**Product**
Self-centring power vise with two parallel jaws, driven by air or oil. Size 110 (nominal body diameter), short stroke.

**Who needs it**
Machine shops that clamp small parts in mills, grinders and automated cells. They want the part on centre at every load, in a low, light unit.

**Targets**
- Stroke: 7 mm per jaw, both jaws moving together
- Supply: 5 to 30 bar, filtered air or oil
- Closing force: 7.0 kN per jaw at 30 bar, gripping 25 mm above the jaw face, with worn grease
- Grips parts from outside and from inside
- Holds 14 kg by friction at 6 bar (friction 0.1, safety factor 2)
- Centring repeats within ±0.02 mm
- Envelope, jaws open, without top jaws or hoses: 130 × 105 mm, 100 mm high
- Mass: 5 kg at most

**Environment**
- Chips, grinding dust and coolant; 5 to 60 °C

**Must fit**
- Customers' top jaws: crossed tongues 10 mm wide, two M8 screws 18 mm apart
- Fixture: four M6 screws on 52 × 75 mm, fitted from above; two 6 mm dowels 60 mm apart
- Hose fittings: G1/8, ISO 228
- Optional position switch: bracket on two M4 screws 12 mm apart; its cam on one M4 screw
- General tolerances: ISO 2768-mH

**Business**
- 300 a year
- Works cost aim: €700
- Special tooling in the first year: €6,000 at most, for the whole product

**Maker**
A mid-sized workholding firm with its own sawing, CNC machining, grinding, welding and assembly. Regional suppliers offer castings, forgings, heat treatment, coatings, sheet metal, mouldings, extrusions and catalogue parts.

# The design

**Force in 100 mm of height**

The hard combination is 7.0 kN per jaw, 25 mm above the jaw face, in a unit only 100 mm high. At 30 bar (3 MPa) a piston that drives a jaw directly needs 7,000 / 3 = 2,333 mm², even without friction.

My first idea is one cylinder per jaw, lying under the slideway and tied together by a rack and pinion. Each bore would be at least 55 mm. The jaws need 41.5 mm above the slideway's floor, so 55 + 41.5 leaves 3.5 mm for two cylinder walls. That fails, and the rack's backlash would add to the centring error.

So I use one upright cylinder and a wedge on its axis that moves both jaws. A plain wedge with return springs only pushes outward, but the brief wants outside grips too. The wedge therefore carries a T-shaped wing on each slope, running in a slanted T-slot in each jaw. It pushes the jaws apart as it rises and pulls them together as it descends.

The slope settles the rest. With an 80 mm bore and a 24 mm stem, closing force is 3 × π/4 × (80² − 24²) = 13.7 kN. At 45° each jaw gets half, 6.9 kN, which is short before any friction. At 1 in 2 (26.6° from the axis) each gets 13.7 kN in theory. I allow about half for friction in slopes and slideway, tilt included, which leaves 7,034 N. A slope of 1 in 3 needs 21 mm of piston travel, so cylinder and wedge room each grow by 7 mm and the height passes 100 mm. A 70 mm bore gives 10.2 kN, or 5.2 kN at the jaw after the same loss. I keep 80 mm, 1 in 2 and 14 mm of travel.

Opening force is 3 × π/4 × 80² = 15.1 kN. Freshly greased, a jaw can give an estimated 9.2 kN in an outside grip and 9.6 kN in an inside grip. Those are my strength loads.

**Holding a jaw that wants to tip**

The grip acts 66.5 mm above the slideway's floor. About the foot's mid-height the moment is 9.6 kN × 55 mm = 528 N m. With about 30 mm between the foot's pressure centres, that is 17.6 kN of lift. In an inside grip the rising wedge adds up to 7.5 kN, so about 25 kN is shared by two guides.

A T-slot cut in one piece with the body would carry this, but the wedge could not get in. Its head is 47 mm across the ears, the gap above the jaws' feet is 25 mm, and the hole below is 24 mm. I use two separate guide plates, 13.5 mm thick. M8 screws hold them over the jaws' outer ends, which lift in an inside grip. A centre cover with four M6 screws holds them over the inner ends, which lift in an outside grip.

Each jaw's foot is 34.94 mm wide in a 35 mm slideway, with 0.04 mm under the plates. Its shoulders are up to 48.5 mm long, because a 4 mm nose reaches in under the centre cover. The neck is 24.7 mm wide and does not guide.

**Keeping the wedge on centre**

The jaws centre only as well as the wedge does. I guide it at two heights: the stem in the cylinder's roof, and two ears on the head in slots in the slideway's walls. Both have 0.02 mm of play, so each wedge is ground to its own body and the two stay a pair.

The wing hangs on a web that is 5.7 mm thick between its root holes. With jaws shut, 13 mm of head height is engaged, or 14.5 mm along the slope. Half the closing force gives 6.86 / sin 26.6° = 15.3 kN on the wing without friction, and 15,300 / (5.7 × 14.5) = 185 MPa of mean tension. Bending and notches raise the local stress several times. I therefore drill every root of wing and T-slot as a round hole, 2.5 to 4 mm across, in which cutter and grinding wheel run out. The wing's pulling faces are eased by 0.03 mm over 7 mm near the top, so a tilting jaw does not bear on their edge.

**Steel from bar**

Body, wedge, jaws and guide plates slide under load, so they are 16MnCr5, case-hardened and ground where they run. The piston is 42CrMo4, bought quenched and tempered. The two covers do not guide and are C45.

Forged jaws would save milling, but dies would consume the tooling limit and every working face would still be machined. At 300 a year every steel part that we make ourselves is turned or milled from bar. The two jaws are identical, and so are the two plates. The wipers are lengths of one extruded TPU profile, and the nameplate is laser-cut aluminium.

Mass shapes the body. Leaving it and the guide plates round above the collar would add about 3,060 mm² × 38 mm of steel, or 0.9 kg, and take my 4.4 kg allowance past 5 kg. I cut the guide block to 62 mm wide. The weakest full-height section of the cylinder wall, through a fixing hole, has 5.4 mm of steel and carries 3 × 40 / 5.4 = 22 MPa.

**Air, grease and dirt**

Both G1/8 ports sit in the collar, 28° either side of the jaws' line. The closing way comes down through the roof. The opening way runs down the wall, through the bottom cover and up under the piston, so no hole breaks the bore where the seals pass. Its cross drilling is shut by a bought expander plug. Five NBR O-rings seal piston, stem, cover, screw joint and this way. A cycle takes (5,027 + 4,574) × 14 mm = 134 cm³ at working pressure.

Two hoses to a detented 5/2 valve, which stays put when its current fails, are the only pressure lines that its drive must have. The pressure switches that I call for below add their cables. Flats with M4 threads and a cable groove at both ends take the optional switch.

Wipers bear on both sides of each jaw's neck and under its inner lip. An M8x1 port, normally plugged, admits purge air at 0.5 to 1 bar into the wedge's room. A nipple in each jaw feeds grease to its walls, shoulders, sole and slope.

**Building it**

The stem seal and dowels go into the body. Both jaws slide onto the wedge on the bench, and the set is lowered in. The guide plates follow with their wipers. The centre cover slides in from the side, because the open jaws overlap it by 3 mm.

The piston enters from below and is drawn to the stem by an M10 screw at 75 N m. That gives an estimated 30 kN of preload or more, against a pull of at most 3 × π/4 × (80² − 14²) = 14.6 kN. The bottom cover closes the cylinder with eight M5 screws. With the pressure vented and the cover off, the M10 screw and the piston come out for a new seal without disturbing the jaws.

**Check against the brief**

Two changes that I call for below are not yet in the model that follows, and both hold up its release.

- Size 110 and envelope: met without the check valve; the envelope is to be checked again with it and with the thicker lips. The collar is 110 mm; overall 115 mm over the grease nipples with jaws open, 93 mm wide, 89.5 mm high, against 130 × 105 × 100 mm.
- Mass: met on a 4.4 kg allowance without the check valve; to be weighed with it.
- Stroke: met at 7 mm nominal per jaw, set by piston stops 14 mm of travel apart; play in the T-slot takes up to 0.05 mm of it on reversal.
- Closing force: 7,034 N calculated, with almost no margin; to be tested with worn grease. The seals' drag is not in that sum and may take more than the 34 N to spare, so it has to be added first; if the force then falls short, the bore must grow.
- Outside and inside grip: met; the wedge drives both ways.
- 14 kg at 6 bar: to be tested together with the closing force, on which it rests. 7,034 × 6/30 × 2 × 0.1 / 2 = 141 N, or 14.3 kg, before the seals' drag, which weighs more at low pressure.
- Centring ±0.02 mm: to be tested. Guide play lets the wedge's head shift ±0.01 mm.
- 5 to 30 bar: not yet met at 30 bar, because of the jaws' lips; to be tested at both ends. At 30 bar I estimate 770 MPa at the roots of the jaw's lips against about 860 MPa that the case bears, which is a thin margin. A broken lip would free the part, so the lips must become thicker until 860 / 770 = 1.12 rises to the 1.5 that is usual where a fatigue break can hurt someone. The thickness has to be worked out, and the jaws may grow longer. The wedge's wing is not shown to hold either: its local stress must be calculated and brought to the same 1.5, with a thicker web if need be.
- Dirt, coolant and 5 to 60 °C: to be tested.
- Top jaws, fixture, fittings and switch: met without the check valve, by crossed 10 mm grooves and two M8 threads 18 mm apart in each jaw, holes for four M6 screws on 52 × 75 mm and two 6 mm dowels 60 mm apart, G1/8 ports, and M4 threads 12 mm apart for the bracket and one in each jaw for the cam; fittings and switch are to be checked again with it.
- ISO 2768-mH: to be checked on first parts.
- Cost and tooling: not costed; the works cost and the tooling, with the die for the wipers' profile, must be added up before release. Bar stock, repeated pieces and the absence of forging dies serve both.

I accept two trade-offs. About half the theoretical force goes into friction. And a worn wedge or body is replaced as a pair.

The slope does not lock reliably, so the grip needs held pressure, and a failed supply would free the part under the cutter. A double pilot-operated check valve must therefore be joined to the two ports by rigid pipes, with pressure switches on the vise's side of it that stop the machine. As it shuts the pressure in, that side also needs a vent for service and, with oil, which swells as it warms, a relief valve; room and cost have to be worked out.

design.py (build123d, millimetres) builds the pieces and their assembly, and ends with product, the parts list, where each made piece names the folder of its shop programs. Its other words: bodies: what moves as one, the first standing still; joins: how the copies of a body hold; joints: a tree, each at 0 in the pose drawn; stops: copies that meet at the end of a range; loops: pins that close a linkage; order: each copy with the way it comes from, and how far; show: about six seconds of the product at work; along: threaded on before the wire is fixed; yearly: how many are made in a year; spec: the ratings, loads, sizes and flows of such a product; drives: what moves each axis; tools: tool points with their payload.

FILE: design.py
"""Two-jaw self-centring wedge vise, size 110, short stroke, for air or oil at 5 to 30 bar."""

import math

from build123d import *


# Drive
BAR = 30  # highest working pressure
BORE_D = 80
STEM_D = 24
TRAVEL = 14  # of the piston
STROKE = 7  # of each jaw
SLOPE = math.degrees(math.atan2(STROKE, TRAVEL))  # of the wedge, from the cylinder's axis
JAW_FORCE = 7034  # closing, on each jaw, at the grip height and with worn grease (friction 0.15)
GRIP_H = 25  # at full pressure the top jaws grip at most so high above the pads, from outside or inside
OUTSIDE_GRIP, INSIDE_GRIP = 9200, 9600  # the most that a jaw gives there, freshly greased (friction 0.1)
PLAY = 0.04  # of ground slides and of pilots
GUIDE_PLAY = 0.02  # of the wedge's stem and ears, which centre the jaws; they are ground to match the body
CLEAR = 0.3  # between faces that pass without touching
EDGE = 0.3  # chamfer at seams and at the mouths of holes
LEAD_IN = 0.5  # chamfer on outer edges and where pieces go together
ROOT_R = 0.5  # the mill leaves it in inside corners for the quench, and grinding takes it out of the slides
MOUTH_L, MOUTH_W = 2.5, 0.8  # the bore's lead-in, which opens wider than the fitted rings of piston and cover
STEM_LEAD_L, STEM_LEAD_W = 1.7, 0.6  # the stem's lead-in, which ends narrower than its fitted ring
STEM_TAPER_L, STEM_TAPER_W = 10, 0.01  # the stem is ground back toward its end, which the piston's screw swells
RELIEF_W, RELIEF_H = 2, 0.3  # run-out of the grinding wheel

# Threads: pitch and tap drill by major diameter; clearance hole and counterbore by screw
G18 = 9.728  # G1/8 of ISO 228
COARSE = {4: (0.7, 3.3), 5: (0.8, 4.2), 6: (1, 5), 8: (1.25, 6.8), 10: (1.5, 8.5), G18: (0.907, 8.8)}
FINE = {8: (1, 7)}
CLEARANCE = {5: 5.5, 6: 6.6, 8: 9, 10: 11}  # ISO 273 medium, which clears the fillet under the head
COUNTERBORE = {5: (9.5, 5.5), 6: (11, 6.5), 8: (13.5, 8.2), 10: (17, 5.5)}  # diameter, depth; the M10 head is only half sunk
REAM_STOCK, REAM_SPARE = 0.2, 0.6  # the drill is so much smaller, and goes so much deeper, than the reamer
CAP_HEAD = {5: (8.5, 5, 4), 8: (13, 8, 6), 10: (16, 10, 8)}  # ISO 4762: diameter, height, key
LOW_HEAD = {6: (10, 4, 4)}  # DIN 7984

# Body; heights from its underside
CYLINDER_D = 104
COLLAR_D = 110
FLATS = 93
COLLAR_Z = 24
LEDGE_Z = 37
LEDGE_CHAMFER = 0.8
LEDGE_RUN_OUT = 2  # the chamfer ends this far from the guide block
BLOCK_W = 62
BODY_H = 61.5
SLIDE_W = 35
FLOOR_Z = 38.5
SCALLOP_R, SCALLOP_Y = 6, 32.5  # beside the fixing screws
FIXING_M, FIXING_X, FIXING_Y = 6, 26, 37.5  # the user's four screws
CABLE_R, CABLE_X = 6, 53.3  # groove for the cable of a proximity switch
SEAT_X, SEAT_H = 48, 10  # flat for the switch's bracket
SEAT_M, SEAT_PITCH = 4, 12
SIDE_M, SIDE_PITCH, SIDE_Z, SIDE_SINK = 5, 33, 55.5, 0.9  # countersunk threads for accessories
SEAT_DEPTH, SIDE_DEPTH = 4.4, 7
POCKET_L, POCKET_W, POCKET_H, POCKET_R = 64, 20, 3, 6  # packed with grease, which the wedge's head and ears dip into at each closing
CROSS_POCKET_L, CROSS_POCKET_R = SLIDE_W - 2 * CLEAR, 3  # for the roots of the ears
POCKET_D = 29  # room round the stem's lead-in
WAY_D = 3  # air ways
PORT_Z, PORT_SPOT_D, PORT_SINK = 32, 15, 0.8  # both working ports lie in the collar, for studs of DIN 3852-2
PORT_DEPTH = 10.5  # 8.5 of full thread, and the tap's lead
CLOSE_ANGLE, CLOSE_WAY_R = 28, 36  # its way comes down through the roof
OPEN_ANGLE, OPEN_WAY_R = -28, 44.5  # its way runs down the wall and through the bottom cover, so that no hole breaks the bore
PURGE_ANGLE, PURGE_Z, PURGE_M = 156, 32.5, 8
PURGE_SPOT_D, PURGE_SINK, PURGE_DEPTH, PURGE_WAY_R = 13, 2.7, 8.5, 20

# Bottom cover
BASE_T = 9.5
SPIGOT_H = 5.5
WELL_D, WELL_H, HEAD_WELL_D, HEAD_WELL_H = 48, 6, 20, 10.5  # room for the piston's boss and for the head of its screw
RISER_R = 21  # the opening way comes up in the well
STOPPER_D, STOPPER_L, STOPPER_SEAT, STOPPER_BALL = 4, 4, 4.5, 3  # the expander plug that shuts its cross drilling
BASE_M, BASE_SCREW_L, BASE_DEPTH = 5, 12, 9.5
BASE_R, BASE_ANGLES = 45.5, (14, 42)  # screws in each quarter
CLOCK_ANGLE = 208  # of the cover's dowel
LOCATOR_D, LOCATOR_PITCH, LOCATOR_DEPTH = 6, 60, 8  # H7, for the fixture's ISO 8734 dowels

# Piston
PISTON_T = 7.5
PISTON_PLAY = 0.2
HUB_D, HUB_H = 64, 1  # upper stop face; the air passes round it
BOSS_D, BOSS_H = 46, 5  # stiffens the middle from below
PILOT_D, PILOT_H = 14, 3  # centres it in the stem, and is the inner wall of the screw seal's groove
PISTON_M, PISTON_SCREW_L, PISTON_DEPTH = 10, 25, 20.5
ROOF_Z = SPIGOT_H + PISTON_T + TRAVEL

# O-rings (bore, cord) and their grooves (floor diameter, width, place) or seats (diameter, depth)
PISTON_RING, PISTON_GROOVE = (74.5, 3), (75, 3.7, (PISTON_T - HUB_H) / 2)
BASE_RING, BASE_GROOVE = (77, 1.5), (77.7, 2, BASE_T + MOUTH_L + 1)
STEM_RING, STEM_GROOVE = (23.5, 2), (27.2, 2.6, ROOF_Z + 3.8)
SCREW_RING, SCREW_SEAT = (PILOT_D, 1.5), (18, 1.15)
WAY_RING, WAY_SEAT = (3.5, 1.5), (6.5, 1.15)

# Wedge; LIP_IN, LIP_OUT and SLOT_OUT lie square to the slope, from the middle of the head's underside
HEAD_D, HEAD_W, HEAD_H = 60, 17.5, 15.7
WEB_W = 8
LIP_IN, LIP_OUT, SLOT_OUT = 13, 20.5, 27
WING_LEAD_L, WING_LEAD_W = 0.8, 0.3
CROWN_H, CROWN_W = 7, 0.03  # end relief on the faces that pull, so that a tilting jaw doesn't bear on their top edges
CROWN_Z = HEAD_H - WING_LEAD_L - CROWN_H
WING_OUT, WING_IN, CORE = SLOT_OUT - PLAY / 2, LIP_OUT + PLAY / 2, LIP_IN - CLEAR
EAR_W, EAR_H, EAR_Y, EAR_ROOT_Y = 7, 11, 23.5, 16  # two ears run in ground slots in the slideway's walls, and guide the head as the roof guides the stem
NECK_R, NECK_H = 1, 0.5  # rounded undercut between stem and head
HEAD_Z = FLOOR_Z - POCKET_H + CLEAR + TRAVEL  # underside of the head, jaws open
STEM_L = HEAD_Z - ROOF_Z

# Every root of the hook is a hole drilled along the slope, in which the mill's corner and the grinding wheel run out: diameter, offset, y
ROOT_UNDERCUT = 0.15  # below the ground face
WING_ROOT_D, LIP_ROOT_D = 2.5, 3
WING_ROOT = WING_ROOT_D, WING_IN + ROOT_UNDERCUT - WING_ROOT_D / 2, 4.1
LIP_ROOT = LIP_ROOT_D, LIP_OUT - ROOT_UNDERCUT + LIP_ROOT_D / 2, 8.3
FLOOR_ROOT = 4, SLOT_OUT, 7.1

# Guide plates and centre cover
PLATE_T = 13.5
GAP_W = 25  # between the plates
TIP_X, TIP_W, TIP_R = 56.5, 1, 4
CORNER_X = math.sqrt(COLLAR_D**2 - BLOCK_W**2) / 2
CROSS_W, CROSS_Z = 29.5, 4.5  # slot for the centre cover
LID_T = 6.5
LID_PLAY = 0.2
PLATE_M, PLATE_SCREW_L, PLATE_DEPTH = 8, 16, 13  # over each jaw's outer end, which lifts in an inside grip
PLATE_SCREW_X, PLATE_SCREW_Y = 41, 23.3
LID_M, LID_SCREW_L, LID_DEPTH = 6, 16, 11  # over the inner ends, which lift in an outside grip
LID_SCREW_X, LID_SCREW_Y, LID_SEAT = 8.5, 22.5, (10.5, 4.2)
DOWEL_D, DOWEL_L, DOWEL_IN = 4, 12, 7  # ISO 8734
DOWEL_OVER = 0.01  # of the m6 pin
DOWEL_TIGHT, DOWEL_SLIP = 3.98, 4.1  # reamed in the body's underside, and in the loose piece with room for growth in the quench
DOWEL_HARD = 3.99  # ground in the slideway's walls, whose hard case bears only a light press
DOWEL_OUT = DOWEL_L - DOWEL_IN + LEAD_IN  # depth of the hole that slips over it
DOWEL_X, DOWEL_Y = 24.5, 22

# Jaw; lengths from the inner end of its pads, heights from its underside
JAW_X = 11.5  # inner end from the axis, open
JAW_L, JAW_H = 44.5, 41.5
FOOT_H = BODY_H - FLOOR_Z - PLAY
FOOT_PLAY = 0.06  # sideways; the T-slot spreads a little under load
FOOT_W = SLIDE_W - FOOT_PLAY
NECK_W = GAP_W - CLEAR  # the neck doesn't guide; only the wipers touch it
NOSE_L = 4  # the foot reaches further in at its top, which keeps the lips whole and lengthens the guide
THROAT_W = 22  # between the rails, which pass the stem
SLOT_W = 18  # of the T-slot
FACET = 1  # the foot's corners lie back by this much
KEY_W, KEY_H, KEY_X = 10, 4.5, 23.5  # crossed grooves, H7, for the tongues of the top jaws
TOP_M, TOP_X, TOP_DEPTH = 8, (19, 37), 11  # threads for the top jaws
LIP_GAP = 0.3  # over the centre cover
UNDERCUT_L, UNDERCUT_R = 11, 4  # room for the centre cover, rounded where the hook joins the neck
HOOK_H = 25  # top of the lips
ROOT_TOP = 31.5  # the roots of the T-slot have run out into the undercut here
UNDERCUT_Z = BODY_H - FLOOR_Z + CROSS_Z + LID_T + LIP_GAP
ARCH_W, ARCH_H = 10, 12  # seat for the cam of a proximity switch
ARCH_L, CAM_M, CAM_DEPTH = 10, 4, 6  # the cam's screw goes into its back
NIPPLE_Y, NIPPLE_Z = -7, 16.5

# Grease ways, filled with the jaws open
GREASE_D, GREASE_X = 3.5, 28  # cross way from the nipple to both walls
BRANCH_D, BRANCH_Y, FURROW_H = 2, 14.8, 0.5  # from it to a furrow along each shoulder and each side of the sole
SHOULDER_FURROW, SOLE_FURROW = (3, 32), (10, 34)
CUP_L, CUP_W, CUP_H = WEB_W, 4, 0.8  # from it to a cup in the T-slot's floor
FEED_D, FEED_IN_Y, FEED_OUT_Y = 1.5, 3, 6.2  # from the cup through the wing, onto both lips

# Wipers
WIPER_W, WIPER_H, WIPER_FOOT = 2, 2.6, 1.2
WIPER_LIP, WIPER_TIP = 1, 0.4  # the lip's width at its root and at its tip
WIPER_SEAT = 2.1  # from the groove's floor to the jaw
SIDE_WIPER_X, SIDE_WIPER_L = 46, 11.5
LIP_WIPER_X, LIP_WIPER_L = 12.7, 25

# Small parts
NAME_L, NAME_H, NAME_T, NAME_Z = 25, 13, 0.5, 48.5
NIPPLE_HEAD_D, NIPPLE_HEAD_H = 7, 1.5
FUNNEL_D, FUNNEL_H, BALL_D = 3.6, 0.8, 2.2
NIPPLE_D, NIPPLE_L, NIPPLE_SEAT = 5, 5.5, 6.5
KNURL = 0.08  # the ribs on the nipple's shank and on the expander plug stand over their holes by so much, and yield
PLUG_L, PLUG_HEAD_D, PLUG_HEAD_H, PLUG_KEY = 8, 12, 3, 4  # DIN 908
PLUG_RING_HOLE, PLUG_RING_T = 8.2, 1  # DIN 7603

UP = (Align.CENTER, Align.CENTER, Align.MIN)
DOWN = (Align.CENTER, Align.CENTER, Align.MAX)
FLIP = Rot(180, 0, 0)
SIDES = [Rot(0, 0, 0), Rot(0, 0, 180)]
LEAN = Rot(0, -SLOPE, 0)  # its x is the offset of a slope, and its z runs up the slope


def polar(radius, angle):
    return radius * math.cos(math.radians(angle)), radius * math.sin(math.radians(angle))


def quarters(x, y):
    return [(x, y), (-x, y), (-x, -y), (x, -y)]


def in_one_plate(spots):
    return [(x, y) for x, y in spots if y > 0]


def on_slope(offset, z):
    """The point (x, z) at height z of the slope that lies offset from the middle of the wedge head's underside."""
    return (offset - z * math.sin(math.radians(SLOPE))) / math.cos(math.radians(SLOPE)), z


def across_slope(x, z):
    """The offset of the slope through the point (x, z), and how far up that slope the point lies."""
    return polar(math.hypot(x, z), math.degrees(math.atan2(z, x)) - SLOPE)


def radial(angle, radius, z):
    """A place on the body's round side, with its z pointing outward."""
    return Rot(0, 0, angle) * Pos(radius, 0, z) * Rot(0, 90, 0)


FIXINGS = quarters(FIXING_X, FIXING_Y)
BASE_SCREWS = [spot for angle in BASE_ANGLES for spot in quarters(*polar(BASE_R, angle))]
CLOCK_DOWEL = polar(BASE_R, CLOCK_ANGLE)
LOCATORS = [(0, LOCATOR_PITCH / 2), (0, -LOCATOR_PITCH / 2)]
PLATE_SCREWS = quarters(PLATE_SCREW_X, PLATE_SCREW_Y)
LID_SCREWS = quarters(LID_SCREW_X, LID_SCREW_Y)
DOWELS = quarters(DOWEL_X, DOWEL_Y)
OPEN_WAY, RISER = polar(OPEN_WAY_R, OPEN_ANGLE), polar(RISER_R, OPEN_ANGLE)
STOPPER_AT = radial(OPEN_ANGLE, CYLINDER_D / 2, BASE_T / 2)
PORT_R = COLLAR_D / 2 - PORT_SINK
PURGE_R = COLLAR_D / 2 - PURGE_SINK
WEDGE_IN_JAW = (-JAW_X, HEAD_Z - FLOOR_Z)
JAW_LEAN = Pos(WEDGE_IN_JAW[0], 0, WEDGE_IN_JAW[1]) * LEAN
EAR_ROOT = across_slope(EAR_W / 2, EAR_H)[0]
RAIL_IN = EAR_ROOT + CLEAR  # the rails end on a slope, so that they pass the ears when the jaw is slid on
CUP_UP = across_slope(*on_slope(SLOT_OUT, NIPPLE_Z - WEDGE_IN_JAW[1]))[1]
FEEDS = [(Vector(WING_OUT, side * FEED_IN_Y, CUP_UP), Vector(WING_IN, side * FEED_OUT_Y, CUP_UP)) for side in (1, -1)]


def drilled(d, depth, mouth=EDGE):
    """A hole down from each current location, with a chamfer at its mouth."""
    Cylinder(d / 2, depth, align=DOWN, mode=Mode.SUBTRACT)
    if mouth:
        Cone(d / 2, d / 2 + mouth, mouth, align=DOWN, mode=Mode.SUBTRACT)


def core_depth(d, depth, spare=3, series=COARSE):
    """Depth of the tap drill, which goes some pitches past the thread."""
    return round(depth + spare * series[d][0] + 0.05, 1)


def tapped(d, depth, spare=3, series=COARSE, mouth=EDGE):
    drilled(d, depth, mouth)
    drilled(series[d][1], core_depth(d, depth, spare, series), 0)


def reamed(d, depth):
    drilled(d, depth)
    drilled(round(d - REAM_STOCK, 1), depth + REAM_SPARE, 0)


def root_holes(root, lean, low, high):
    """Both holes of one root of the hook, between two heights over the wedge head's underside."""
    d, offset, y = root
    start, end = (across_slope(*on_slope(offset, z))[1] for z in (low, high))
    with Locations(lean * Pos(offset, y, start), lean * Pos(offset, -y, start)):
        Cylinder(d / 2, end - start, align=UP, mode=Mode.SUBTRACT)


def furrow(ends, y, z):
    """A round-bottomed groove along x; y and z are those of its axis."""
    with BuildSketch(Plane.XY.offset(z)) as half, Locations((sum(ends) / 2, y)):
        SlotCenterToCenter(ends[1] - ends[0], BRANCH_D)
        Rectangle(JAW_L, BRANCH_D, align=(Align.CENTER, Align.MIN), mode=Mode.INTERSECT)
    revolve(half.sketch, Axis((0, y, z), (1, 0, 0)), mode=Mode.SUBTRACT)


def base_outline():
    with BuildSketch() as outline:
        Circle(CYLINDER_D / 2)
        Rectangle(COLLAR_D, FLATS, mode=Mode.INTERSECT)
        with Locations((CABLE_X, 0), (-CABLE_X, 0)):
            Circle(CABLE_R, mode=Mode.SUBTRACT)
    return outline.sketch


def collar_outline(width):
    with BuildSketch() as outline:
        Circle(COLLAR_D / 2)
        Rectangle(2 * COLLAR_D, width, mode=Mode.INTERSECT)
    return outline.sketch


def block_outline():
    with BuildSketch() as outline:
        add(collar_outline(BLOCK_W))
        with Locations(*quarters(FIXING_X, SCALLOP_Y)):
            Circle(SCALLOP_R, mode=Mode.SUBTRACT)
    return outline.sketch


def wall_tops():
    with BuildSketch() as outline:
        add(block_outline())
        Rectangle(2 * COLLAR_D, SLIDE_W, mode=Mode.SUBTRACT)
        SlotCenterToCenter(2 * EAR_Y, EAR_W, rotation=90, mode=Mode.SUBTRACT)
    return outline.sketch


def plate_blank():
    side = [(TIP_X, GAP_W / 2), (TIP_X, GAP_W / 2 + TIP_W), (CORNER_X, BLOCK_W / 2)]
    with BuildSketch() as outline:
        Polygon(*side, *[(-x, y) for x, y in reversed(side)], align=None)
    return outline.sketch


def plate_outline():
    with BuildSketch() as outline:
        add(plate_blank())
        with Locations((FIXING_X, SCALLOP_Y), (-FIXING_X, SCALLOP_Y)):
            Circle(SCALLOP_R, mode=Mode.SUBTRACT)
    return outline.sketch


def jaw_outline():
    side = [(-NOSE_L, -FOOT_W / 2), (JAW_L - FACET, -FOOT_W / 2), (JAW_L, -GAP_W / 2)]
    with BuildSketch() as outline:
        Polygon(*side, *[(x, -y) for x, y in reversed(side)], align=None)
    return outline.sketch


def ear_outline():
    half = (EAR_W - GUIDE_PLAY) / 2
    side = [(half - LEAD_IN, 0), (half, LEAD_IN), (half, EAR_H)]
    with BuildSketch(Plane.XZ) as outline:
        Polygon(*side, *[(-x, z) for x, z in reversed(side)], align=None)
    return outline.sketch


def pad_outlines():
    with BuildSketch() as pads:
        Rectangle(JAW_L, NECK_W, align=(Align.MIN, Align.CENTER))
        with Locations((KEY_X, 0)):
            Rectangle(KEY_W, SLIDE_W, mode=Mode.SUBTRACT)
            Rectangle(2 * JAW_L, KEY_W, mode=Mode.SUBTRACT)
        chamfer(pads.vertices(), LEAD_IN)
    return pads.sketch


def slope_band(inner, outer, low, high, origin=(0, 0)):
    """The strip between two slopes and two heights, in the plane XZ."""
    corners = [on_slope(inner, low), on_slope(outer, low), on_slope(outer, high), on_slope(inner, high)]
    with BuildSketch(Plane.XZ) as band:
        Polygon(*[(x + origin[0], z + origin[1]) for x, z in corners], align=None)
    return band.sketch


def top_face(part):
    return part.faces().filter_by(Plane.XY).sort_by(Axis.Z)[-1]


def bottom_face(part):
    return part.faces().filter_by(Plane.XY).sort_by(Axis.Z)[0]


def make_body():
    with BuildPart() as body:
        # collar, cylinder and guide block
        extrude(Pos(0, 0, COLLAR_Z) * collar_outline(FLATS), LEDGE_Z - COLLAR_Z)
        chamfer(top_face(body).edges(), LEDGE_CHAMFER)
        chamfer(bottom_face(body).edges().filter_by(GeomType.CIRCLE), LEAD_IN)
        extrude(Pos(0, 0, LEDGE_Z) * collar_outline(BLOCK_W + 2 * LEDGE_RUN_OUT), -LEDGE_CHAMFER)
        extrude(base_outline(), COLLAR_Z)
        chamfer(bottom_face(body).edges(), EDGE)
        extrude(Pos(0, 0, LEDGE_Z) * block_outline(), BODY_H - LEDGE_Z)
        # slideway, the slots for the wedge's ears in its walls, and the wedge's pocket in its floor
        with Locations((0, 0, FLOOR_Z)):
            Box(2 * COLLAR_D, SLIDE_W, BODY_H, align=UP, mode=Mode.SUBTRACT)
        with BuildSketch(Plane.XY.offset(FLOOR_Z - POCKET_H)):
            SlotCenterToCenter(2 * EAR_Y, EAR_W, rotation=90)
        extrude(amount=BODY_H, mode=Mode.SUBTRACT)
        chamfer(body.edges().group_by(Axis.Z)[-1], EDGE)
        with BuildSketch(Plane.XY.offset(FLOOR_Z)):
            RectangleRounded(POCKET_L, POCKET_W, POCKET_R)
            RectangleRounded(POCKET_W, CROSS_POCKET_L, CROSS_POCKET_R)
            Circle(POCKET_D / 2)
        extrude(amount=-POCKET_H, mode=Mode.SUBTRACT)
        # cylinder bore, and the stem's guide with its seal groove
        bore, stem, top = BORE_D / 2, STEM_D / 2, FLOOR_Z - POCKET_H
        with BuildSketch(Plane.XZ):
            Polygon((0, 0), (bore + MOUTH_W, 0), (bore, MOUTH_L), (bore, ROOF_Z - RELIEF_W), (bore + RELIEF_H, ROOF_Z - RELIEF_W), (bore + RELIEF_H, ROOF_Z),
                    (stem + EDGE, ROOF_Z), (stem, ROOF_Z + EDGE), (stem, top - EDGE), (stem + EDGE, top), (0, top), align=None)
        revolve(axis=Axis.Z, mode=Mode.SUBTRACT)
        with Locations((0, 0, STEM_GROOVE[2])):
            Cylinder(STEM_GROOVE[0] / 2, STEM_GROOVE[1], mode=Mode.SUBTRACT)
        # seats for the proximity switches and threads for accessories
        for angle in (0, 180):
            with Locations(radial(angle, SEAT_X, COLLAR_Z - SEAT_H / 2)):
                Box(SEAT_H, BLOCK_W, SEAT_H, align=UP, mode=Mode.SUBTRACT)
                with GridLocations(0, SEAT_PITCH, 1, 2):
                    tapped(SEAT_M, SEAT_DEPTH, 1.5)
        for angle in (90, 270):
            with Locations(radial(angle, BLOCK_W / 2, SIDE_Z)), GridLocations(0, SIDE_PITCH, 1, 2):
                tapped(SIDE_M, SIDE_DEPTH, mouth=SIDE_SINK)
        # holes from above
        with Locations((0, 0, LEDGE_Z)), Locations(*FIXINGS):
            drilled(*COUNTERBORE[FIXING_M], 0)
            drilled(CLEARANCE[FIXING_M], LEDGE_Z, 0)
        with Locations((0, 0, BODY_H)):
            with Locations(*PLATE_SCREWS):
                tapped(PLATE_M, PLATE_DEPTH)
            with Locations(*LID_SCREWS):
                tapped(LID_M, LID_DEPTH)
            with Locations(*DOWELS):
                reamed(DOWEL_HARD, DOWEL_IN)
        # holes from below
        with Locations(*[Pos(*spot) * FLIP for spot in BASE_SCREWS]):
            tapped(BASE_M, BASE_DEPTH)
        with Locations(Pos(*CLOCK_DOWEL) * FLIP):
            reamed(DOWEL_TIGHT, DOWEL_IN)
        # G1/8 ports and their ways: the one at the front opens the jaws, the one at the back closes them
        with Locations(radial(OPEN_ANGLE, PORT_R, PORT_Z), radial(CLOSE_ANGLE, PORT_R, PORT_Z)):
            Cylinder(PORT_SPOT_D / 2, 2 * PORT_SINK, align=UP, mode=Mode.SUBTRACT)
            tapped(G18, PORT_DEPTH, 1.5)
        with Locations((*OPEN_WAY, PORT_Z)):
            drilled(WAY_D, PORT_Z, 0)
        with Locations(radial(CLOSE_ANGLE, PORT_R, PORT_Z)):
            drilled(WAY_D, PORT_R - CLOSE_WAY_R + WAY_D, 0)
        with Locations((*polar(CLOSE_WAY_R, CLOSE_ANGLE), PORT_Z)):
            drilled(WAY_D, PORT_Z - ROOF_Z, 0)
        # purge port, M8x1, and its way into the wedge's pocket
        with Locations(radial(PURGE_ANGLE, PURGE_R, PURGE_Z)):
            Cylinder(PURGE_SPOT_D / 2, 2 * PURGE_SINK, align=UP, mode=Mode.SUBTRACT)
            tapped(PURGE_M, PURGE_DEPTH, 1.5, FINE)
            drilled(WAY_D, PURGE_R - PURGE_WAY_R + WAY_D, 0)
        with Locations((*polar(PURGE_WAY_R, PURGE_ANGLE), top)):
            drilled(WAY_D, top - PURGE_Z, 0)
    return body.part


def make_bottom_cover():
    with BuildPart() as cover:
        extrude(base_outline(), BASE_T)
        chamfer(cover.edges().group_by(Axis.Z)[0] + cover.edges().group_by(Axis.Z)[-1], EDGE)
        with Locations((0, 0, BASE_T)):
            Cylinder((BORE_D - PLAY) / 2, SPIGOT_H, align=UP)
        chamfer(top_face(cover).edges(), EDGE)
        with BuildSketch(Plane.XZ), Locations((BASE_GROOVE[0] / 2, BASE_GROOVE[2])):
            Rectangle(BASE_RING[1], BASE_GROOVE[1], align=(Align.MIN, Align.CENTER))
        revolve(axis=Axis.Z, mode=Mode.SUBTRACT)
        with Locations(*[Pos(*spot) * FLIP for spot in BASE_SCREWS]):
            drilled(*COUNTERBORE[BASE_M], 0)
            drilled(CLEARANCE[BASE_M], BASE_T, 0)
        with Locations(*[Pos(*spot) * FLIP for spot in FIXINGS]):
            drilled(CLEARANCE[FIXING_M], BASE_T)
        with Locations(*[Pos(*spot) * FLIP for spot in LOCATORS]):
            reamed(LOCATOR_D, LOCATOR_DEPTH)
        with Locations((*CLOCK_DOWEL, BASE_T)):
            reamed(DOWEL_SLIP, DOWEL_OUT)
        with Locations((0, 0, BASE_T + SPIGOT_H)):
            drilled(WELL_D, WELL_H)
            drilled(HEAD_WELL_D, HEAD_WELL_H, 0)
        # opening way: down from the seam, across under the seal, and up into the well
        with Locations((*OPEN_WAY, BASE_T)):
            drilled(*WAY_SEAT, 0)
            drilled(WAY_D, BASE_T / 2, 0)
        with Locations(STOPPER_AT):
            drilled(STOPPER_D, STOPPER_SEAT)
            drilled(WAY_D, CYLINDER_D / 2 - RISER_R + WAY_D, 0)
        with Locations((*RISER, BASE_T)):
            drilled(WAY_D, BASE_T / 2, 0)
    return cover.part


def make_piston():
    with BuildPart() as piston:
        Cylinder((BORE_D - PISTON_PLAY) / 2, PISTON_T - HUB_H, align=UP)
        chamfer(piston.edges().filter_by(GeomType.CIRCLE), EDGE)
        Cylinder(HUB_D / 2, PISTON_T, align=UP)
        Cylinder((PILOT_D - PLAY) / 2, PISTON_T + PILOT_H, align=UP)
        Cylinder(BOSS_D / 2, BOSS_H, align=DOWN)
        chamfer(top_face(piston).edges() + bottom_face(piston).edges(), LEAD_IN)
        with BuildSketch(Plane.XZ), Locations((PISTON_GROOVE[0] / 2, PISTON_GROOVE[2])):
            Rectangle(PISTON_RING[1], PISTON_GROOVE[1], align=(Align.MIN, Align.CENTER))
        revolve(axis=Axis.Z, mode=Mode.SUBTRACT)
        with Locations(Pos(0, 0, -BOSS_H) * FLIP):
            drilled(*COUNTERBORE[PISTON_M], 0)
            drilled(CLEARANCE[PISTON_M], BOSS_H + PISTON_T + PILOT_H, 0)
    return piston.part


def make_wedge():
    with BuildPart() as wedge:
        # head: a roof whose two slopes push the jaws apart
        side = [on_slope(WING_OUT, 0), on_slope(WING_OUT, HEAD_H - WING_LEAD_L), on_slope(WING_OUT - WING_LEAD_W, HEAD_H)]
        with BuildSketch(Plane.XZ):
            Polygon(*side, *[(-x, z) for x, z in reversed(side)], align=None)
        extrude(amount=HEAD_W / 2, both=True)
        Cylinder(HEAD_D / 2, HEAD_H, align=UP, mode=Mode.INTERSECT)
        # four grooves leave a T-shaped wing on each slope, which pulls its jaw shut
        with BuildPart(mode=Mode.PRIVATE) as grooves:
            with BuildSketch(Plane.XZ):
                Polygon(on_slope(CORE, 0), on_slope(WING_IN, 0), on_slope(WING_IN, CROWN_Z), on_slope(WING_IN + CROWN_W, CROWN_Z + CROWN_H),
                        on_slope(WING_IN + WING_LEAD_W, HEAD_H), on_slope(CORE, HEAD_H), align=None)
            extrude(amount=HEAD_W, both=True)
            Box(2 * HEAD_D, WEB_W, 3 * HEAD_H, mode=Mode.SUBTRACT)
        with PolarLocations(0, 2):
            add(grooves.part, mode=Mode.SUBTRACT)
        # rounded roots of the wings, and the grease ways through them
        for side in SIDES:
            root_holes(WING_ROOT, side * LEAN, -1, HEAD_H + 1)
            with Locations(*[side * LEAN * Location(Plane((start + end) / 2, z_dir=end - start)) for start, end in FEEDS]):
                Cylinder(FEED_D / 2, WING_OUT - WING_IN + FEED_D, mode=Mode.SUBTRACT)
        # ears, on a root that widens downward
        extrude(ear_outline(), EAR_Y, both=True)
        with BuildSketch(Plane.XZ):
            Trapezoid(2 * on_slope(EAR_ROOT, 0)[0], EAR_H, 90 - SLOPE, align=(Align.CENTER, Align.MIN))
        extrude(amount=EAR_ROOT_Y, both=True)
        # stem, with a rounded undercut at the head, a slight taper at its end and a lead-in for the seal
        stem = (STEM_D - GUIDE_PLAY) / 2
        neck = stem - NECK_H + NECK_R
        with BuildSketch(Plane.XZ):
            Polygon((0, 0), (0, -STEM_L), (stem - STEM_LEAD_W, -STEM_L), (stem - STEM_TAPER_W, STEM_LEAD_L - STEM_L), (stem, STEM_TAPER_L - STEM_L),
                    (stem, -NECK_R), (neck, 0), align=None)
            with Locations((neck, -NECK_R)):
                Circle(NECK_R, mode=Mode.SUBTRACT)
        revolve(axis=Axis.Z)
        with Locations(Pos(0, 0, -STEM_L) * FLIP):
            drilled(*SCREW_SEAT, 0)
            drilled(PILOT_D, PILOT_H + LEAD_IN, 0)
            tapped(PISTON_M, PISTON_DEPTH)
    return wedge.part


def make_jaw():
    with BuildPart() as jaw:
        # foot, neck and the four pads
        extrude(jaw_outline(), FOOT_H)
        chamfer(bottom_face(jaw).edges(), LEAD_IN)
        with Locations((JAW_L / 2, 0, FOOT_H)):
            Box(JAW_L, NECK_W, JAW_H - KEY_H - FOOT_H, align=UP)
        with Locations((-NOSE_L / 2, 0, FOOT_H)):
            Box(NOSE_L, NECK_W, HOOK_H - FOOT_H, align=UP)
        extrude(Pos(0, 0, JAW_H) * pad_outlines(), -KEY_H)
        chamfer(jaw.edges().group_by(Axis.Z)[-1], EDGE)
        # the inner pads overhang the centre cover
        with BuildSketch(Plane.XZ) as undercut:
            with Locations((0, HOOK_H)):
                Rectangle(2 * UNDERCUT_L, UNDERCUT_Z - HOOK_H, align=(Align.CENTER, Align.MIN))
            fillet(undercut.vertices().group_by(Axis.Y)[0], UNDERCUT_R)
        extrude(amount=SLIDE_W, both=True, mode=Mode.SUBTRACT)
        # slanted ends of the rails, the throat between them, and the T-slot for the wedge's wing with its rounded roots
        low, high = -WEDGE_IN_JAW[1], HOOK_H + UNDERCUT_R - WEDGE_IN_JAW[1]
        for inner, outer, width in ((0, RAIL_IN, SLIDE_W), (0, LIP_IN, THROAT_W), (0, LIP_OUT, WEB_W + 2 * CLEAR), (LIP_OUT, SLOT_OUT, SLOT_W)):
            extrude(slope_band(inner, outer, low, high, WEDGE_IN_JAW), width / 2, both=True, mode=Mode.SUBTRACT)
        for root in (LIP_ROOT, FLOOR_ROOT):
            root_holes(root, JAW_LEAN, low - 1, ROOT_TOP - WEDGE_IN_JAW[1])
        # arch with the thread for a switch cam, and the threads for the top jaw
        with BuildSketch(Plane.YZ.offset(JAW_L)):
            SlotOverall(2 * ARCH_H, ARCH_W, rotation=90)
        extrude(amount=-ARCH_L, mode=Mode.SUBTRACT)
        with Locations(Pos(JAW_L - ARCH_L, 0, ARCH_H / 2) * Rot(0, 90, 0)):
            tapped(CAM_M, CAM_DEPTH)
        with Locations(*[(x, 0, JAW_H - KEY_H) for x in TOP_X]):
            tapped(TOP_M, TOP_DEPTH, mouth=0)
        # grease ways: from the nipple to both walls, to shoulders and sole, and to the cup that feeds slope and lips
        with Locations(Pos(JAW_L, NIPPLE_Y, NIPPLE_Z) * Rot(0, 90, 0)):
            reamed(NIPPLE_D, NIPPLE_SEAT)
            drilled(GREASE_D, JAW_L - GREASE_X, 0)
        with Locations(Pos(GREASE_X, 0, NIPPLE_Z) * Rot(90, 0, 0)):
            Hole(GREASE_D / 2)
        for y in (BRANCH_Y, -BRANCH_Y):
            with Locations((GREASE_X, y, FOOT_H)):
                drilled(BRANCH_D, FOOT_H, 0)
            furrow(SHOULDER_FURROW, y, FOOT_H - FURROW_H + BRANCH_D / 2)
            furrow(SOLE_FURROW, y, FURROW_H - BRANCH_D / 2)
        with Locations(Pos(GREASE_X, 0, NIPPLE_Z) * Rot(0, 90, 0)):
            drilled(GREASE_D, GREASE_X, 0)
        with BuildSketch(Plane(JAW_LEAN * Pos(SLOT_OUT, 0, CUP_UP) * Rot(0, 90, 0))):
            SlotOverall(CUP_L, CUP_W, rotation=90)
        extrude(amount=CUP_H, mode=Mode.SUBTRACT)
    return jaw.part


def make_guide_plate():
    with BuildPart() as plate:
        extrude(plate_outline(), PLATE_T)
        chamfer(top_face(plate).edges() + bottom_face(plate).edges(), LEAD_IN)
        with BuildSketch(Plane.XZ) as side:
            Rectangle(2 * TIP_X, PLATE_T, align=(Align.CENTER, Align.MIN))
            fillet(side.vertices().group_by(Axis.Y)[-1], TIP_R)
            with Locations((0, CROSS_Z)):
                RectangleRounded(CROSS_W, PLATE_T, ROOT_R, align=(Align.CENTER, Align.MIN), mode=Mode.SUBTRACT)
        extrude(amount=BLOCK_W, both=True, mode=Mode.INTERSECT)
        with Locations((0, 0, PLATE_T)):
            with Locations(*in_one_plate(PLATE_SCREWS)):
                drilled(*COUNTERBORE[PLATE_M], 0)
                drilled(CLEARANCE[PLATE_M], PLATE_T, 0)
            with Locations(*in_one_plate(LID_SCREWS)):
                drilled(CLEARANCE[LID_M], PLATE_T, 0)
        with Locations(*[Pos(*spot) * FLIP for spot in in_one_plate(DOWELS)]):
            reamed(DOWEL_SLIP, DOWEL_OUT)
        with BuildSketch(Plane.XZ.offset(-NECK_W / 2)), Locations((SIDE_WIPER_X, 0), (-SIDE_WIPER_X, 0)):
            SlotCenterToCenter(2 * SIDE_WIPER_L, WIPER_W, rotation=90)
        extrude(amount=-WIPER_SEAT, mode=Mode.SUBTRACT)
    return plate.part


def make_centre_cover():
    with BuildPart() as lid:
        Box(CROSS_W - LID_PLAY, BLOCK_W, LID_T, align=UP)
        chamfer(top_face(lid).edges().filter_by(Axis.X), LEAD_IN)
        chamfer(bottom_face(lid).edges(), LEAD_IN)
        with Locations((0, 0, LID_T)), Locations(*LID_SCREWS):
            drilled(*LID_SEAT, 0)
            drilled(CLEARANCE[LID_M], LID_T, 0)
        with BuildSketch(Plane.XY.offset(LID_T + LIP_GAP)), Locations((LIP_WIPER_X, 0), (-LIP_WIPER_X, 0)):
            SlotCenterToCenter(LIP_WIPER_L, WIPER_W, rotation=90)
        extrude(amount=-WIPER_SEAT, mode=Mode.SUBTRACT)
    return lid.part


WIPER_SIDE = [(WIPER_W / 2, 0), (WIPER_W / 2, WIPER_FOOT), (WIPER_LIP / 2, WIPER_FOOT), (WIPER_TIP / 2, WIPER_H)]
WIPER_SECTION = WIPER_SIDE + [(-x, y) for x, y in reversed(WIPER_SIDE)]


def wiper(length):
    with BuildPart() as strip:
        with BuildSketch():
            Polygon(*WIPER_SECTION, align=None)
        extrude(amount=length / 2, both=True)
    return strip.part


def make_side_wiper():
    return wiper(SIDE_WIPER_L)


def make_lip_wiper():
    return wiper(LIP_WIPER_L)


def make_nameplate():
    with BuildPart() as plate:
        with BuildSketch():
            SlotOverall(NAME_L, NAME_H)
        extrude(amount=NAME_T)
    return plate.part


def hexagon_socket(key, top, depth):
    with BuildSketch(Plane.XY.offset(top)) as socket:
        RegularPolygon(key / 2, 6, major_radius=False)
    extrude(socket.sketch, -depth, mode=Mode.SUBTRACT)


def make_cap_screw(d, length, heads=CAP_HEAD):
    across, high, key = heads[d]
    with BuildPart() as screw:
        Cylinder(across / 2, high, align=UP)
        Cylinder(d / 2, length, align=DOWN)
        chamfer(top_face(screw).edges() + bottom_face(screw).edges(), d / 10)
        hexagon_socket(key, high, 0.55 * high)
    return screw.part


def make_dowel():
    with BuildPart() as pin:
        Cylinder((DOWEL_D + DOWEL_OVER) / 2, DOWEL_L, align=UP)
        chamfer(pin.edges().filter_by(GeomType.CIRCLE), EDGE)
    return pin.part


def make_o_ring(bore, cord):
    with BuildPart() as ring:
        Torus((bore + cord) / 2, cord / 2)
    return ring.part


def make_grease_nipple():
    with BuildPart() as nipple:
        Cylinder(NIPPLE_HEAD_D / 2, NIPPLE_HEAD_H, align=UP)
        Cylinder((NIPPLE_D + KNURL) / 2, NIPPLE_L, align=DOWN)
        chamfer(top_face(nipple).edges() + bottom_face(nipple).edges(), EDGE)
        with Locations((0, 0, NIPPLE_HEAD_H)):
            Cone(FUNNEL_H, FUNNEL_D / 2, FUNNEL_H, align=DOWN, mode=Mode.SUBTRACT)
        with Locations((0, 0, NIPPLE_HEAD_H - EDGE)):
            Sphere(BALL_D / 2, align=DOWN)
    return nipple.part


def make_way_plug():
    with BuildPart() as plug:
        Cylinder((STOPPER_D + KNURL) / 2, STOPPER_L, align=UP)
        chamfer(bottom_face(plug).edges(), EDGE)
        with Locations((0, 0, STOPPER_L)):
            drilled(STOPPER_BALL, STOPPER_BALL / 3, 0)
            Sphere(STOPPER_BALL / 2, align=DOWN)
    return plug.part


def make_purge_plug():
    with BuildPart() as plug:
        Cylinder(PLUG_HEAD_D / 2, PLUG_HEAD_H, align=UP)
        Cylinder(PURGE_M / 2, PLUG_L, align=DOWN)
        chamfer(top_face(plug).edges() + bottom_face(plug).edges(), LEAD_IN)
        hexagon_socket(PLUG_KEY, PLUG_HEAD_H, PLUG_KEY)
    return plug.part


def make_plug_ring():
    with BuildPart() as ring:
        Cylinder(PLUG_HEAD_D / 2, PLUG_RING_T, align=UP)
        Hole(PLUG_RING_HOLE / 2)
    return ring.part

# Where the pieces stand
BODY_AT = Pos(0, 0, BASE_T)
SEAM = BASE_T + BODY_H
PISTON_AT = Pos(0, 0, BASE_T + ROOF_Z - PISTON_T)
WEDGE_AT = Pos(0, 0, BASE_T + HEAD_Z)
LID_TOP = SEAM + CROSS_Z + LID_T
JAWS_AT = [side * Pos(JAW_X, 0, BASE_T + FLOOR_Z) for side in SIDES]
PURGE_AT = BODY_AT * radial(PURGE_ANGLE, PURGE_R, PURGE_Z)

if __name__ == "__main__":
    jaw, nipple, guide_plate, dowel = make_jaw(), make_grease_nipple(), make_guide_plate(), make_dowel()
    side_wiper, lip_wiper = make_side_wiper(), make_lip_wiper()
    base_screw = make_cap_screw(BASE_M, BASE_SCREW_L)
    plate_screw = make_cap_screw(PLATE_M, PLATE_SCREW_L)
    lid_screw = make_cap_screw(LID_M, LID_SCREW_L, LOW_HEAD)
    assembly = Compound(children=[
        BODY_AT * make_body(),  # Body-1
        Location() * make_bottom_cover(),  # Bottom cover-1
        PISTON_AT * make_piston(),  # Piston-1
        WEDGE_AT * make_wedge(),  # Wedge-1
        *[place * jaw for place in JAWS_AT],  # Jaw
        *[side * Pos(0, 0, SEAM) * guide_plate for side in SIDES],  # Guide plate
        Pos(0, 0, SEAM + CROSS_Z) * make_centre_cover(),  # Centre cover-1
        *[side * Pos(x, NECK_W / 2 + WIPER_SEAT, SEAM + SIDE_WIPER_L / 2) * FLIP * side_wiper for side in SIDES for x in (SIDE_WIPER_X, -SIDE_WIPER_X)],  # Side wiper
        *[side * Pos(LIP_WIPER_X, 0, LID_TOP + LIP_GAP - WIPER_SEAT) * Rot(90, 0, 0) * lip_wiper for side in SIDES],  # Lip wiper
        Pos(0, -BLOCK_W / 2, BASE_T + NAME_Z) * Rot(90, 0, 0) * make_nameplate(),  # Nameplate-1
        PISTON_AT * Pos(0, 0, PISTON_GROOVE[2]) * make_o_ring(*PISTON_RING),  # Piston seal-1
        BODY_AT * Pos(0, 0, STEM_GROOVE[2]) * make_o_ring(*STEM_RING),  # Stem seal-1
        Pos(0, 0, BASE_GROOVE[2]) * make_o_ring(*BASE_RING),  # Cover seal-1
        WEDGE_AT * Pos(0, 0, SCREW_SEAT[1] / 2 - STEM_L) * make_o_ring(*SCREW_RING),  # Screw seal-1
        Pos(*OPEN_WAY, BASE_T - WAY_SEAT[1] / 2) * make_o_ring(*WAY_RING),  # Way seal-1
        STOPPER_AT * Pos(0, 0, -STOPPER_SEAT) * make_way_plug(),  # Way plug-1
        PISTON_AT * Pos(0, 0, COUNTERBORE[PISTON_M][1] - BOSS_H) * FLIP * make_cap_screw(PISTON_M, PISTON_SCREW_L),  # Piston screw-1
        *[Pos(*spot, COUNTERBORE[BASE_M][1]) * FLIP * base_screw for spot in BASE_SCREWS],  # Bottom screw
        *[Pos(*spot, SEAM + PLATE_T - COUNTERBORE[PLATE_M][1]) * plate_screw for spot in PLATE_SCREWS],  # Plate screw
        *[Pos(*spot, LID_TOP - LID_SEAT[1]) * lid_screw for spot in LID_SCREWS],  # Centre screw
        *[Pos(*spot, SEAM - DOWEL_IN) * dowel for spot in DOWELS],  # Dowel
        Pos(*CLOCK_DOWEL, BASE_T + DOWEL_IN) * FLIP * dowel,  # Dowel-5
        *[place * Pos(JAW_L, NIPPLE_Y, NIPPLE_Z) * Rot(0, 90, 0) * nipple for place in JAWS_AT],  # Grease nipple
        PURGE_AT * make_plug_ring(),  # Plug ring-1
        PURGE_AT * Pos(0, 0, PLUG_RING_T) * make_purge_plug(),  # Purge plug-1
    ])


def copies(name, count):
    return [f"{name}-{k + 1}" for k in range(count)]


def ring_name(ring):
    return f"ORING {ring[0]:g}x{ring[1]:g}"


BLACK = "#17181b blackened steel"
CASE_STEEL = "case-hardening steel 16MnCr5"
TOUGH_STEEL = "alloy steel 42CrMo4"  # as sold, quenched and tempered
OPEN_FORCE = round(BAR / 10 * math.pi / 4 * BORE_D**2)
CLOSE_FORCE = round(BAR / 10 * math.pi / 4 * (BORE_D**2 - STEM_D**2))
RISE_X, RISE_Z = polar(1, 90 + SLOPE)  # up the right jaw's slope
HOOK_X, HOOK_Z = on_slope((LIP_OUT + SLOT_OUT) / 2, HEAD_H / 3)
JAW_Z = BASE_T + FLOOR_Z + FOOT_H / 2
PURGE_AXIS = [*polar(1, PURGE_ANGLE), 0]
GRIP_Z = BASE_T + FLOOR_Z + JAW_H + GRIP_H

# Supply: air or oil at 5 to 30 bar from the machine's 5/2 valve, 134 cm3 a cycle, through the two G1/8 ports; purge air at 0.5 to 1 bar
# through the M8x1 port, which is plugged as sold. The vise has no electric part, brake or encoder: it grips while pressure is held.
product = {
    "name": "Two-jaw self-centring wedge vise, size 110",
    "yearly": 300,
    "pieces": {
        "Body": {"folder": "body", "material": CASE_STEEL, "finish": BLACK},
        "Bottom cover": {"folder": "bottom_cover", "material": "steel C45", "finish": BLACK},
        "Piston": {"folder": "piston", "material": TOUGH_STEEL, "finish": "steel"},
        "Wedge": {"folder": "wedge", "material": CASE_STEEL, "finish": "ground steel"},
        "Jaw": {"folder": "jaw", "material": CASE_STEEL, "finish": "#777876 phosphated steel"},
        "Guide plate": {"folder": "guide_plate", "material": CASE_STEEL, "finish": BLACK},
        "Centre cover": {"folder": "centre_cover", "material": "steel C45", "finish": BLACK},
        "Side wiper": {"folder": "side_wiper", "material": "TPU", "finish": "black rubber"},
        "Lip wiper": {"folder": "lip_wiper", "material": "TPU", "finish": "black rubber"},
        "Nameplate": {"folder": "nameplate", "material": "aluminium 5052-H32", "finish": "aluminium"},
        "Piston seal": {"bought": ring_name(PISTON_RING), "material": "rubber NBR"},
        "Stem seal": {"bought": ring_name(STEM_RING), "material": "rubber NBR"},
        "Cover seal": {"bought": ring_name(BASE_RING), "material": "rubber NBR"},
        "Screw seal": {"bought": ring_name(SCREW_RING), "material": "rubber NBR"},
        "Way seal": {"bought": ring_name(WAY_RING), "material": "rubber NBR"},
        "Way plug": {"bought": f"expander sealing plug {STOPPER_D} x {STOPPER_L}, ribbed steel sleeve with ball, 350 bar", "material": "steel", "finish": "zinc steel", "grams": 0.35},
        # Cap screws are of class 12.9, the low-headed ones of 010.9. The piston's is tightened to 75 N m (30 kN or more against a pull of 14.5),
        # the plates' to 38 N m (27 kN against 21, prying included) and the centre cover's to 11 N m (11 kN against 7.5).
        "Piston screw": {"bought": f"ISO4762 M{PISTON_M}x{PISTON_SCREW_L}", "finish": BLACK},
        "Bottom screw": {"bought": f"ISO4762 M{BASE_M}x{BASE_SCREW_L}", "finish": BLACK},
        "Plate screw": {"bought": f"ISO4762 M{PLATE_M}x{PLATE_SCREW_L}", "finish": BLACK},
        "Centre screw": {"bought": f"low-head socket cap screw DIN 7984 M{LID_M}x{LID_SCREW_L}, class 010.9", "material": "bolt steel 23MnB4", "finish": BLACK, "grams": 5,
                         "threads": [{"male": True, "d": LID_M, "pitch": COARSE[LID_M][0], "from": [0, 0, 0], "to": [0, 0, -LID_SCREW_L]}]},
        "Dowel": {"bought": f"hardened dowel pin {DOWEL_D} m6 x {DOWEL_L}, steel, ISO 8734", "material": "hardened steel, 60 HRC", "finish": "ground steel", "grams": 1.2},
        "Grease nipple": {"bought": f"funnel grease nipple, head like DIN 3405, drive-in, knurled shank {NIPPLE_D} mm", "material": "steel", "finish": "zinc steel", "grams": 1.1},
        "Plug ring": {"bought": "flat sealing ring DIN 7603 8 x 12 x 1, aluminium, for M8", "material": "aluminium, soft", "finish": "aluminium", "grams": 0.16},
        "Purge plug": {"bought": "screw plug DIN908 M8x1, steel, hexagon socket 4", "material": "mild steel S235", "finish": "zinc steel", "grams": 5.1,
                       "threads": [{"male": True, "d": PURGE_M, "pitch": FINE[PURGE_M][0], "from": [0, 0, -1.5], "to": [0, 0, -PLUG_L]}]},
    },
    "bodies": {
        "frame": ["Body-1"],
        "piston": ["Piston-1", "Wedge-1", "Piston screw-1", "Piston seal-1", "Screw seal-1"],
        "right jaw": ["Jaw-1", "Grease nipple-1"],
        "left jaw": ["Jaw-2", "Grease nipple-2"],
    },
    "joins": [
        *[[pin, "Body-1", "press"] for pin in copies("Dowel", 5)],
        ["Grease nipple-1", "Jaw-1", "press"],
        ["Grease nipple-2", "Jaw-2", "press"],
        ["Way plug-1", "Bottom cover-1", "press"],
        ["Nameplate-1", "Body-1", "glue"],
    ],
    "joints": [
        {"name": "piston", "type": "slide", "on": "frame", "moves": "piston", "at": [0, 0, BASE_T + STEM_GROOVE[2]], "axis": [0, 0, 1], "range": [-TRAVEL, 0]},
        {"name": "right jaw", "type": "slide", "on": "frame", "moves": "right jaw", "at": [JAW_X + JAW_L / 2, 0, JAW_Z], "axis": [1, 0, 0], "range": [-STROKE, 0]},
        {"name": "left jaw", "type": "slide", "on": "frame", "moves": "left jaw", "at": [-JAW_X - JAW_L / 2, 0, JAW_Z], "axis": [-1, 0, 0], "range": [-STROKE, 0]},
    ],
    "stops": [
        {"joint": "piston", "at": 0, "between": ["Piston-1", "Body-1"]},
        {"joint": "piston", "at": -TRAVEL, "between": ["Piston-1", "Bottom cover-1"]},
    ],
    "loops": [
        {"between": ["right jaw", "piston"], "type": "slot", "at": [HOOK_X, 0, BASE_T + HEAD_Z + HOOK_Z], "axis": [0, 1, 0], "along": [RISE_X, 0, RISE_Z]},
        {"between": ["left jaw", "piston"], "type": "slot", "at": [-HOOK_X, 0, BASE_T + HEAD_Z + HOOK_Z], "axis": [0, 1, 0], "along": [-RISE_X, 0, RISE_Z]},
    ],
    # A cylinder has no peak: rated is its closing and peak its opening force at full pressure, and the speed an estimate for air
    "drives": [{"joint": "piston", "by": ["Body-1", "Piston-1"], "rated": CLOSE_FORCE, "peak": OPEN_FORCE, "speed": 130, "brake": False}],
    "tools": [{"on": "Jaw-1", "at": [JAW_X + KEY_X, 0, BASE_T + FLOOR_Z + JAW_H], "payload_kg": 14}],
    # The stem's seal is folded into its groove, and the piston's and the cover's are stretched into theirs
    "order": [
        {"put": ["Body-1"]},
        {"put": ["Stem seal-1"], "from": [0, 0, 1], "travel": 35},
        {"put": copies("Dowel", 4), "from": [0, 0, 1], "travel": 15},
        {"put": ["Dowel-5"], "from": [0, 0, -1], "travel": 15},
        {"group": "right jaw set", "steps": [{"put": ["Jaw-1"]}, {"put": ["Grease nipple-1"], "from": [1, 0, 0], "travel": 12}]},
        {"group": "left jaw set", "steps": [{"put": ["Jaw-2"]}, {"put": ["Grease nipple-2"], "from": [-1, 0, 0], "travel": 12}]},
        {"group": "wedge set", "steps": [
            {"put": ["Wedge-1"]},
            {"put": ["@right jaw set"], "from": [RISE_X, 0, RISE_Z], "travel": 35},
            {"put": ["@left jaw set"], "path": [[-32 * RISE_X, 0, 32 * RISE_Z], [0, 0, 25]]},
        ]},
        {"put": ["@wedge set"], "from": [0, 0, 1], "travel": 50},
        {"group": "back plate set", "steps": [{"put": ["Guide plate-1"]}, {"put": ["Side wiper-1", "Side wiper-2"], "from": [0, -1, 0], "travel": 8}]},
        {"group": "front plate set", "steps": [{"put": ["Guide plate-2"]}, {"put": ["Side wiper-3", "Side wiper-4"], "from": [0, 1, 0], "travel": 8}]},
        {"put": ["@back plate set"], "from": [0, 0, 1], "travel": 25},
        {"put": ["@front plate set"], "from": [0, 0, 1], "travel": 25},
        {"put": copies("Plate screw", 4), "from": [0, 0, 1], "travel": 30},
        {"group": "centre cover set", "steps": [{"put": ["Centre cover-1"]}, {"put": copies("Lip wiper", 2), "from": [0, 0, 1], "travel": 8}]},
        {"put": ["@centre cover set"], "from": [0, -1, 0], "travel": 85},
        {"put": copies("Centre screw", 4), "from": [0, 0, 1], "travel": 30},
        {"group": "piston set", "steps": [{"put": ["Piston-1"]}, {"put": ["Piston seal-1", "Screw seal-1"], "from": [0, 0, 1], "travel": 12}]},
        {"put": ["@piston set"], "from": [0, 0, -1], "travel": 40},
        {"put": ["Piston screw-1"], "from": [0, 0, -1], "travel": 50},
        {"group": "bottom cover set", "steps": [
            {"put": ["Bottom cover-1"]},
            {"put": ["Way plug-1"], "from": [*polar(1, OPEN_ANGLE), 0], "travel": 10},
            {"put": ["Cover seal-1", "Way seal-1"], "from": [0, 0, 1], "travel": 10},
        ]},
        {"put": ["@bottom cover set"], "from": [0, 0, -1], "travel": 15},
        {"put": copies("Bottom screw", 8), "from": [0, 0, -1], "travel": 25},
        {"put": ["Plug ring-1"], "from": PURGE_AXIS, "travel": 15},
        {"put": ["Purge plug-1"], "from": PURGE_AXIS, "travel": 20},
        {"put": ["Nameplate-1"], "from": [0, -1, 0], "travel": 25},
    ],
    "show": [
        {"move": {"piston": -TRAVEL}, "seconds": 1.5},
        {"move": {"piston": -TRAVEL}, "seconds": 0.6},
        {"move": {"piston": 0}, "seconds": 1.5},
        {"move": {"piston": -TRAVEL}, "seconds": 1.2},
        {"move": {"piston": 0}, "seconds": 1.2},
    ],
    "spec": {
        "grams": 4400,
        "mates": [["Body-1", "G1/8"], ["Jaw-1", "M8"]],
        "work": [{"drive": "piston", "by": "fluid", "out": joint, "travel": STROKE, "newtons": JAW_FORCE, "rated": CLOSE_FORCE} for joint in ("right jaw", "left jaw")],
        "flows": [
            {"of": "air", "bar": BAR, "bore": WAY_D, "in": [*polar(PORT_R - 1, OPEN_ANGLE), BASE_T + PORT_Z], "out": [0, HUB_D / 2, BASE_T + SPIGOT_H + TRAVEL / 2]},
            {"of": "air", "bar": BAR, "bore": HUB_H, "in": [*polar(PORT_R - 1, CLOSE_ANGLE), BASE_T + PORT_Z], "out": [0, CLOSE_WAY_R, BASE_T + ROOF_Z - HUB_H / 2]},
        ],
        # The jaws are loaded through the user's top jaws at the full grip height: outward in an outside grip, inward in an inside grip.
        "loads": [
            {"in": "Body-1", "bar": BAR},
            *[{"on": copy, "newtons": newtons, "way": [side * way, 0, 0], "at": [side * (JAW_X + KEY_X), 0, GRIP_Z]}
              for newtons, way in ((OUTSIDE_GRIP, 1), (INSIDE_GRIP, -1)) for copy, side in (("Jaw-1", 1), ("Jaw-2", -1))],
        ],
    },
}
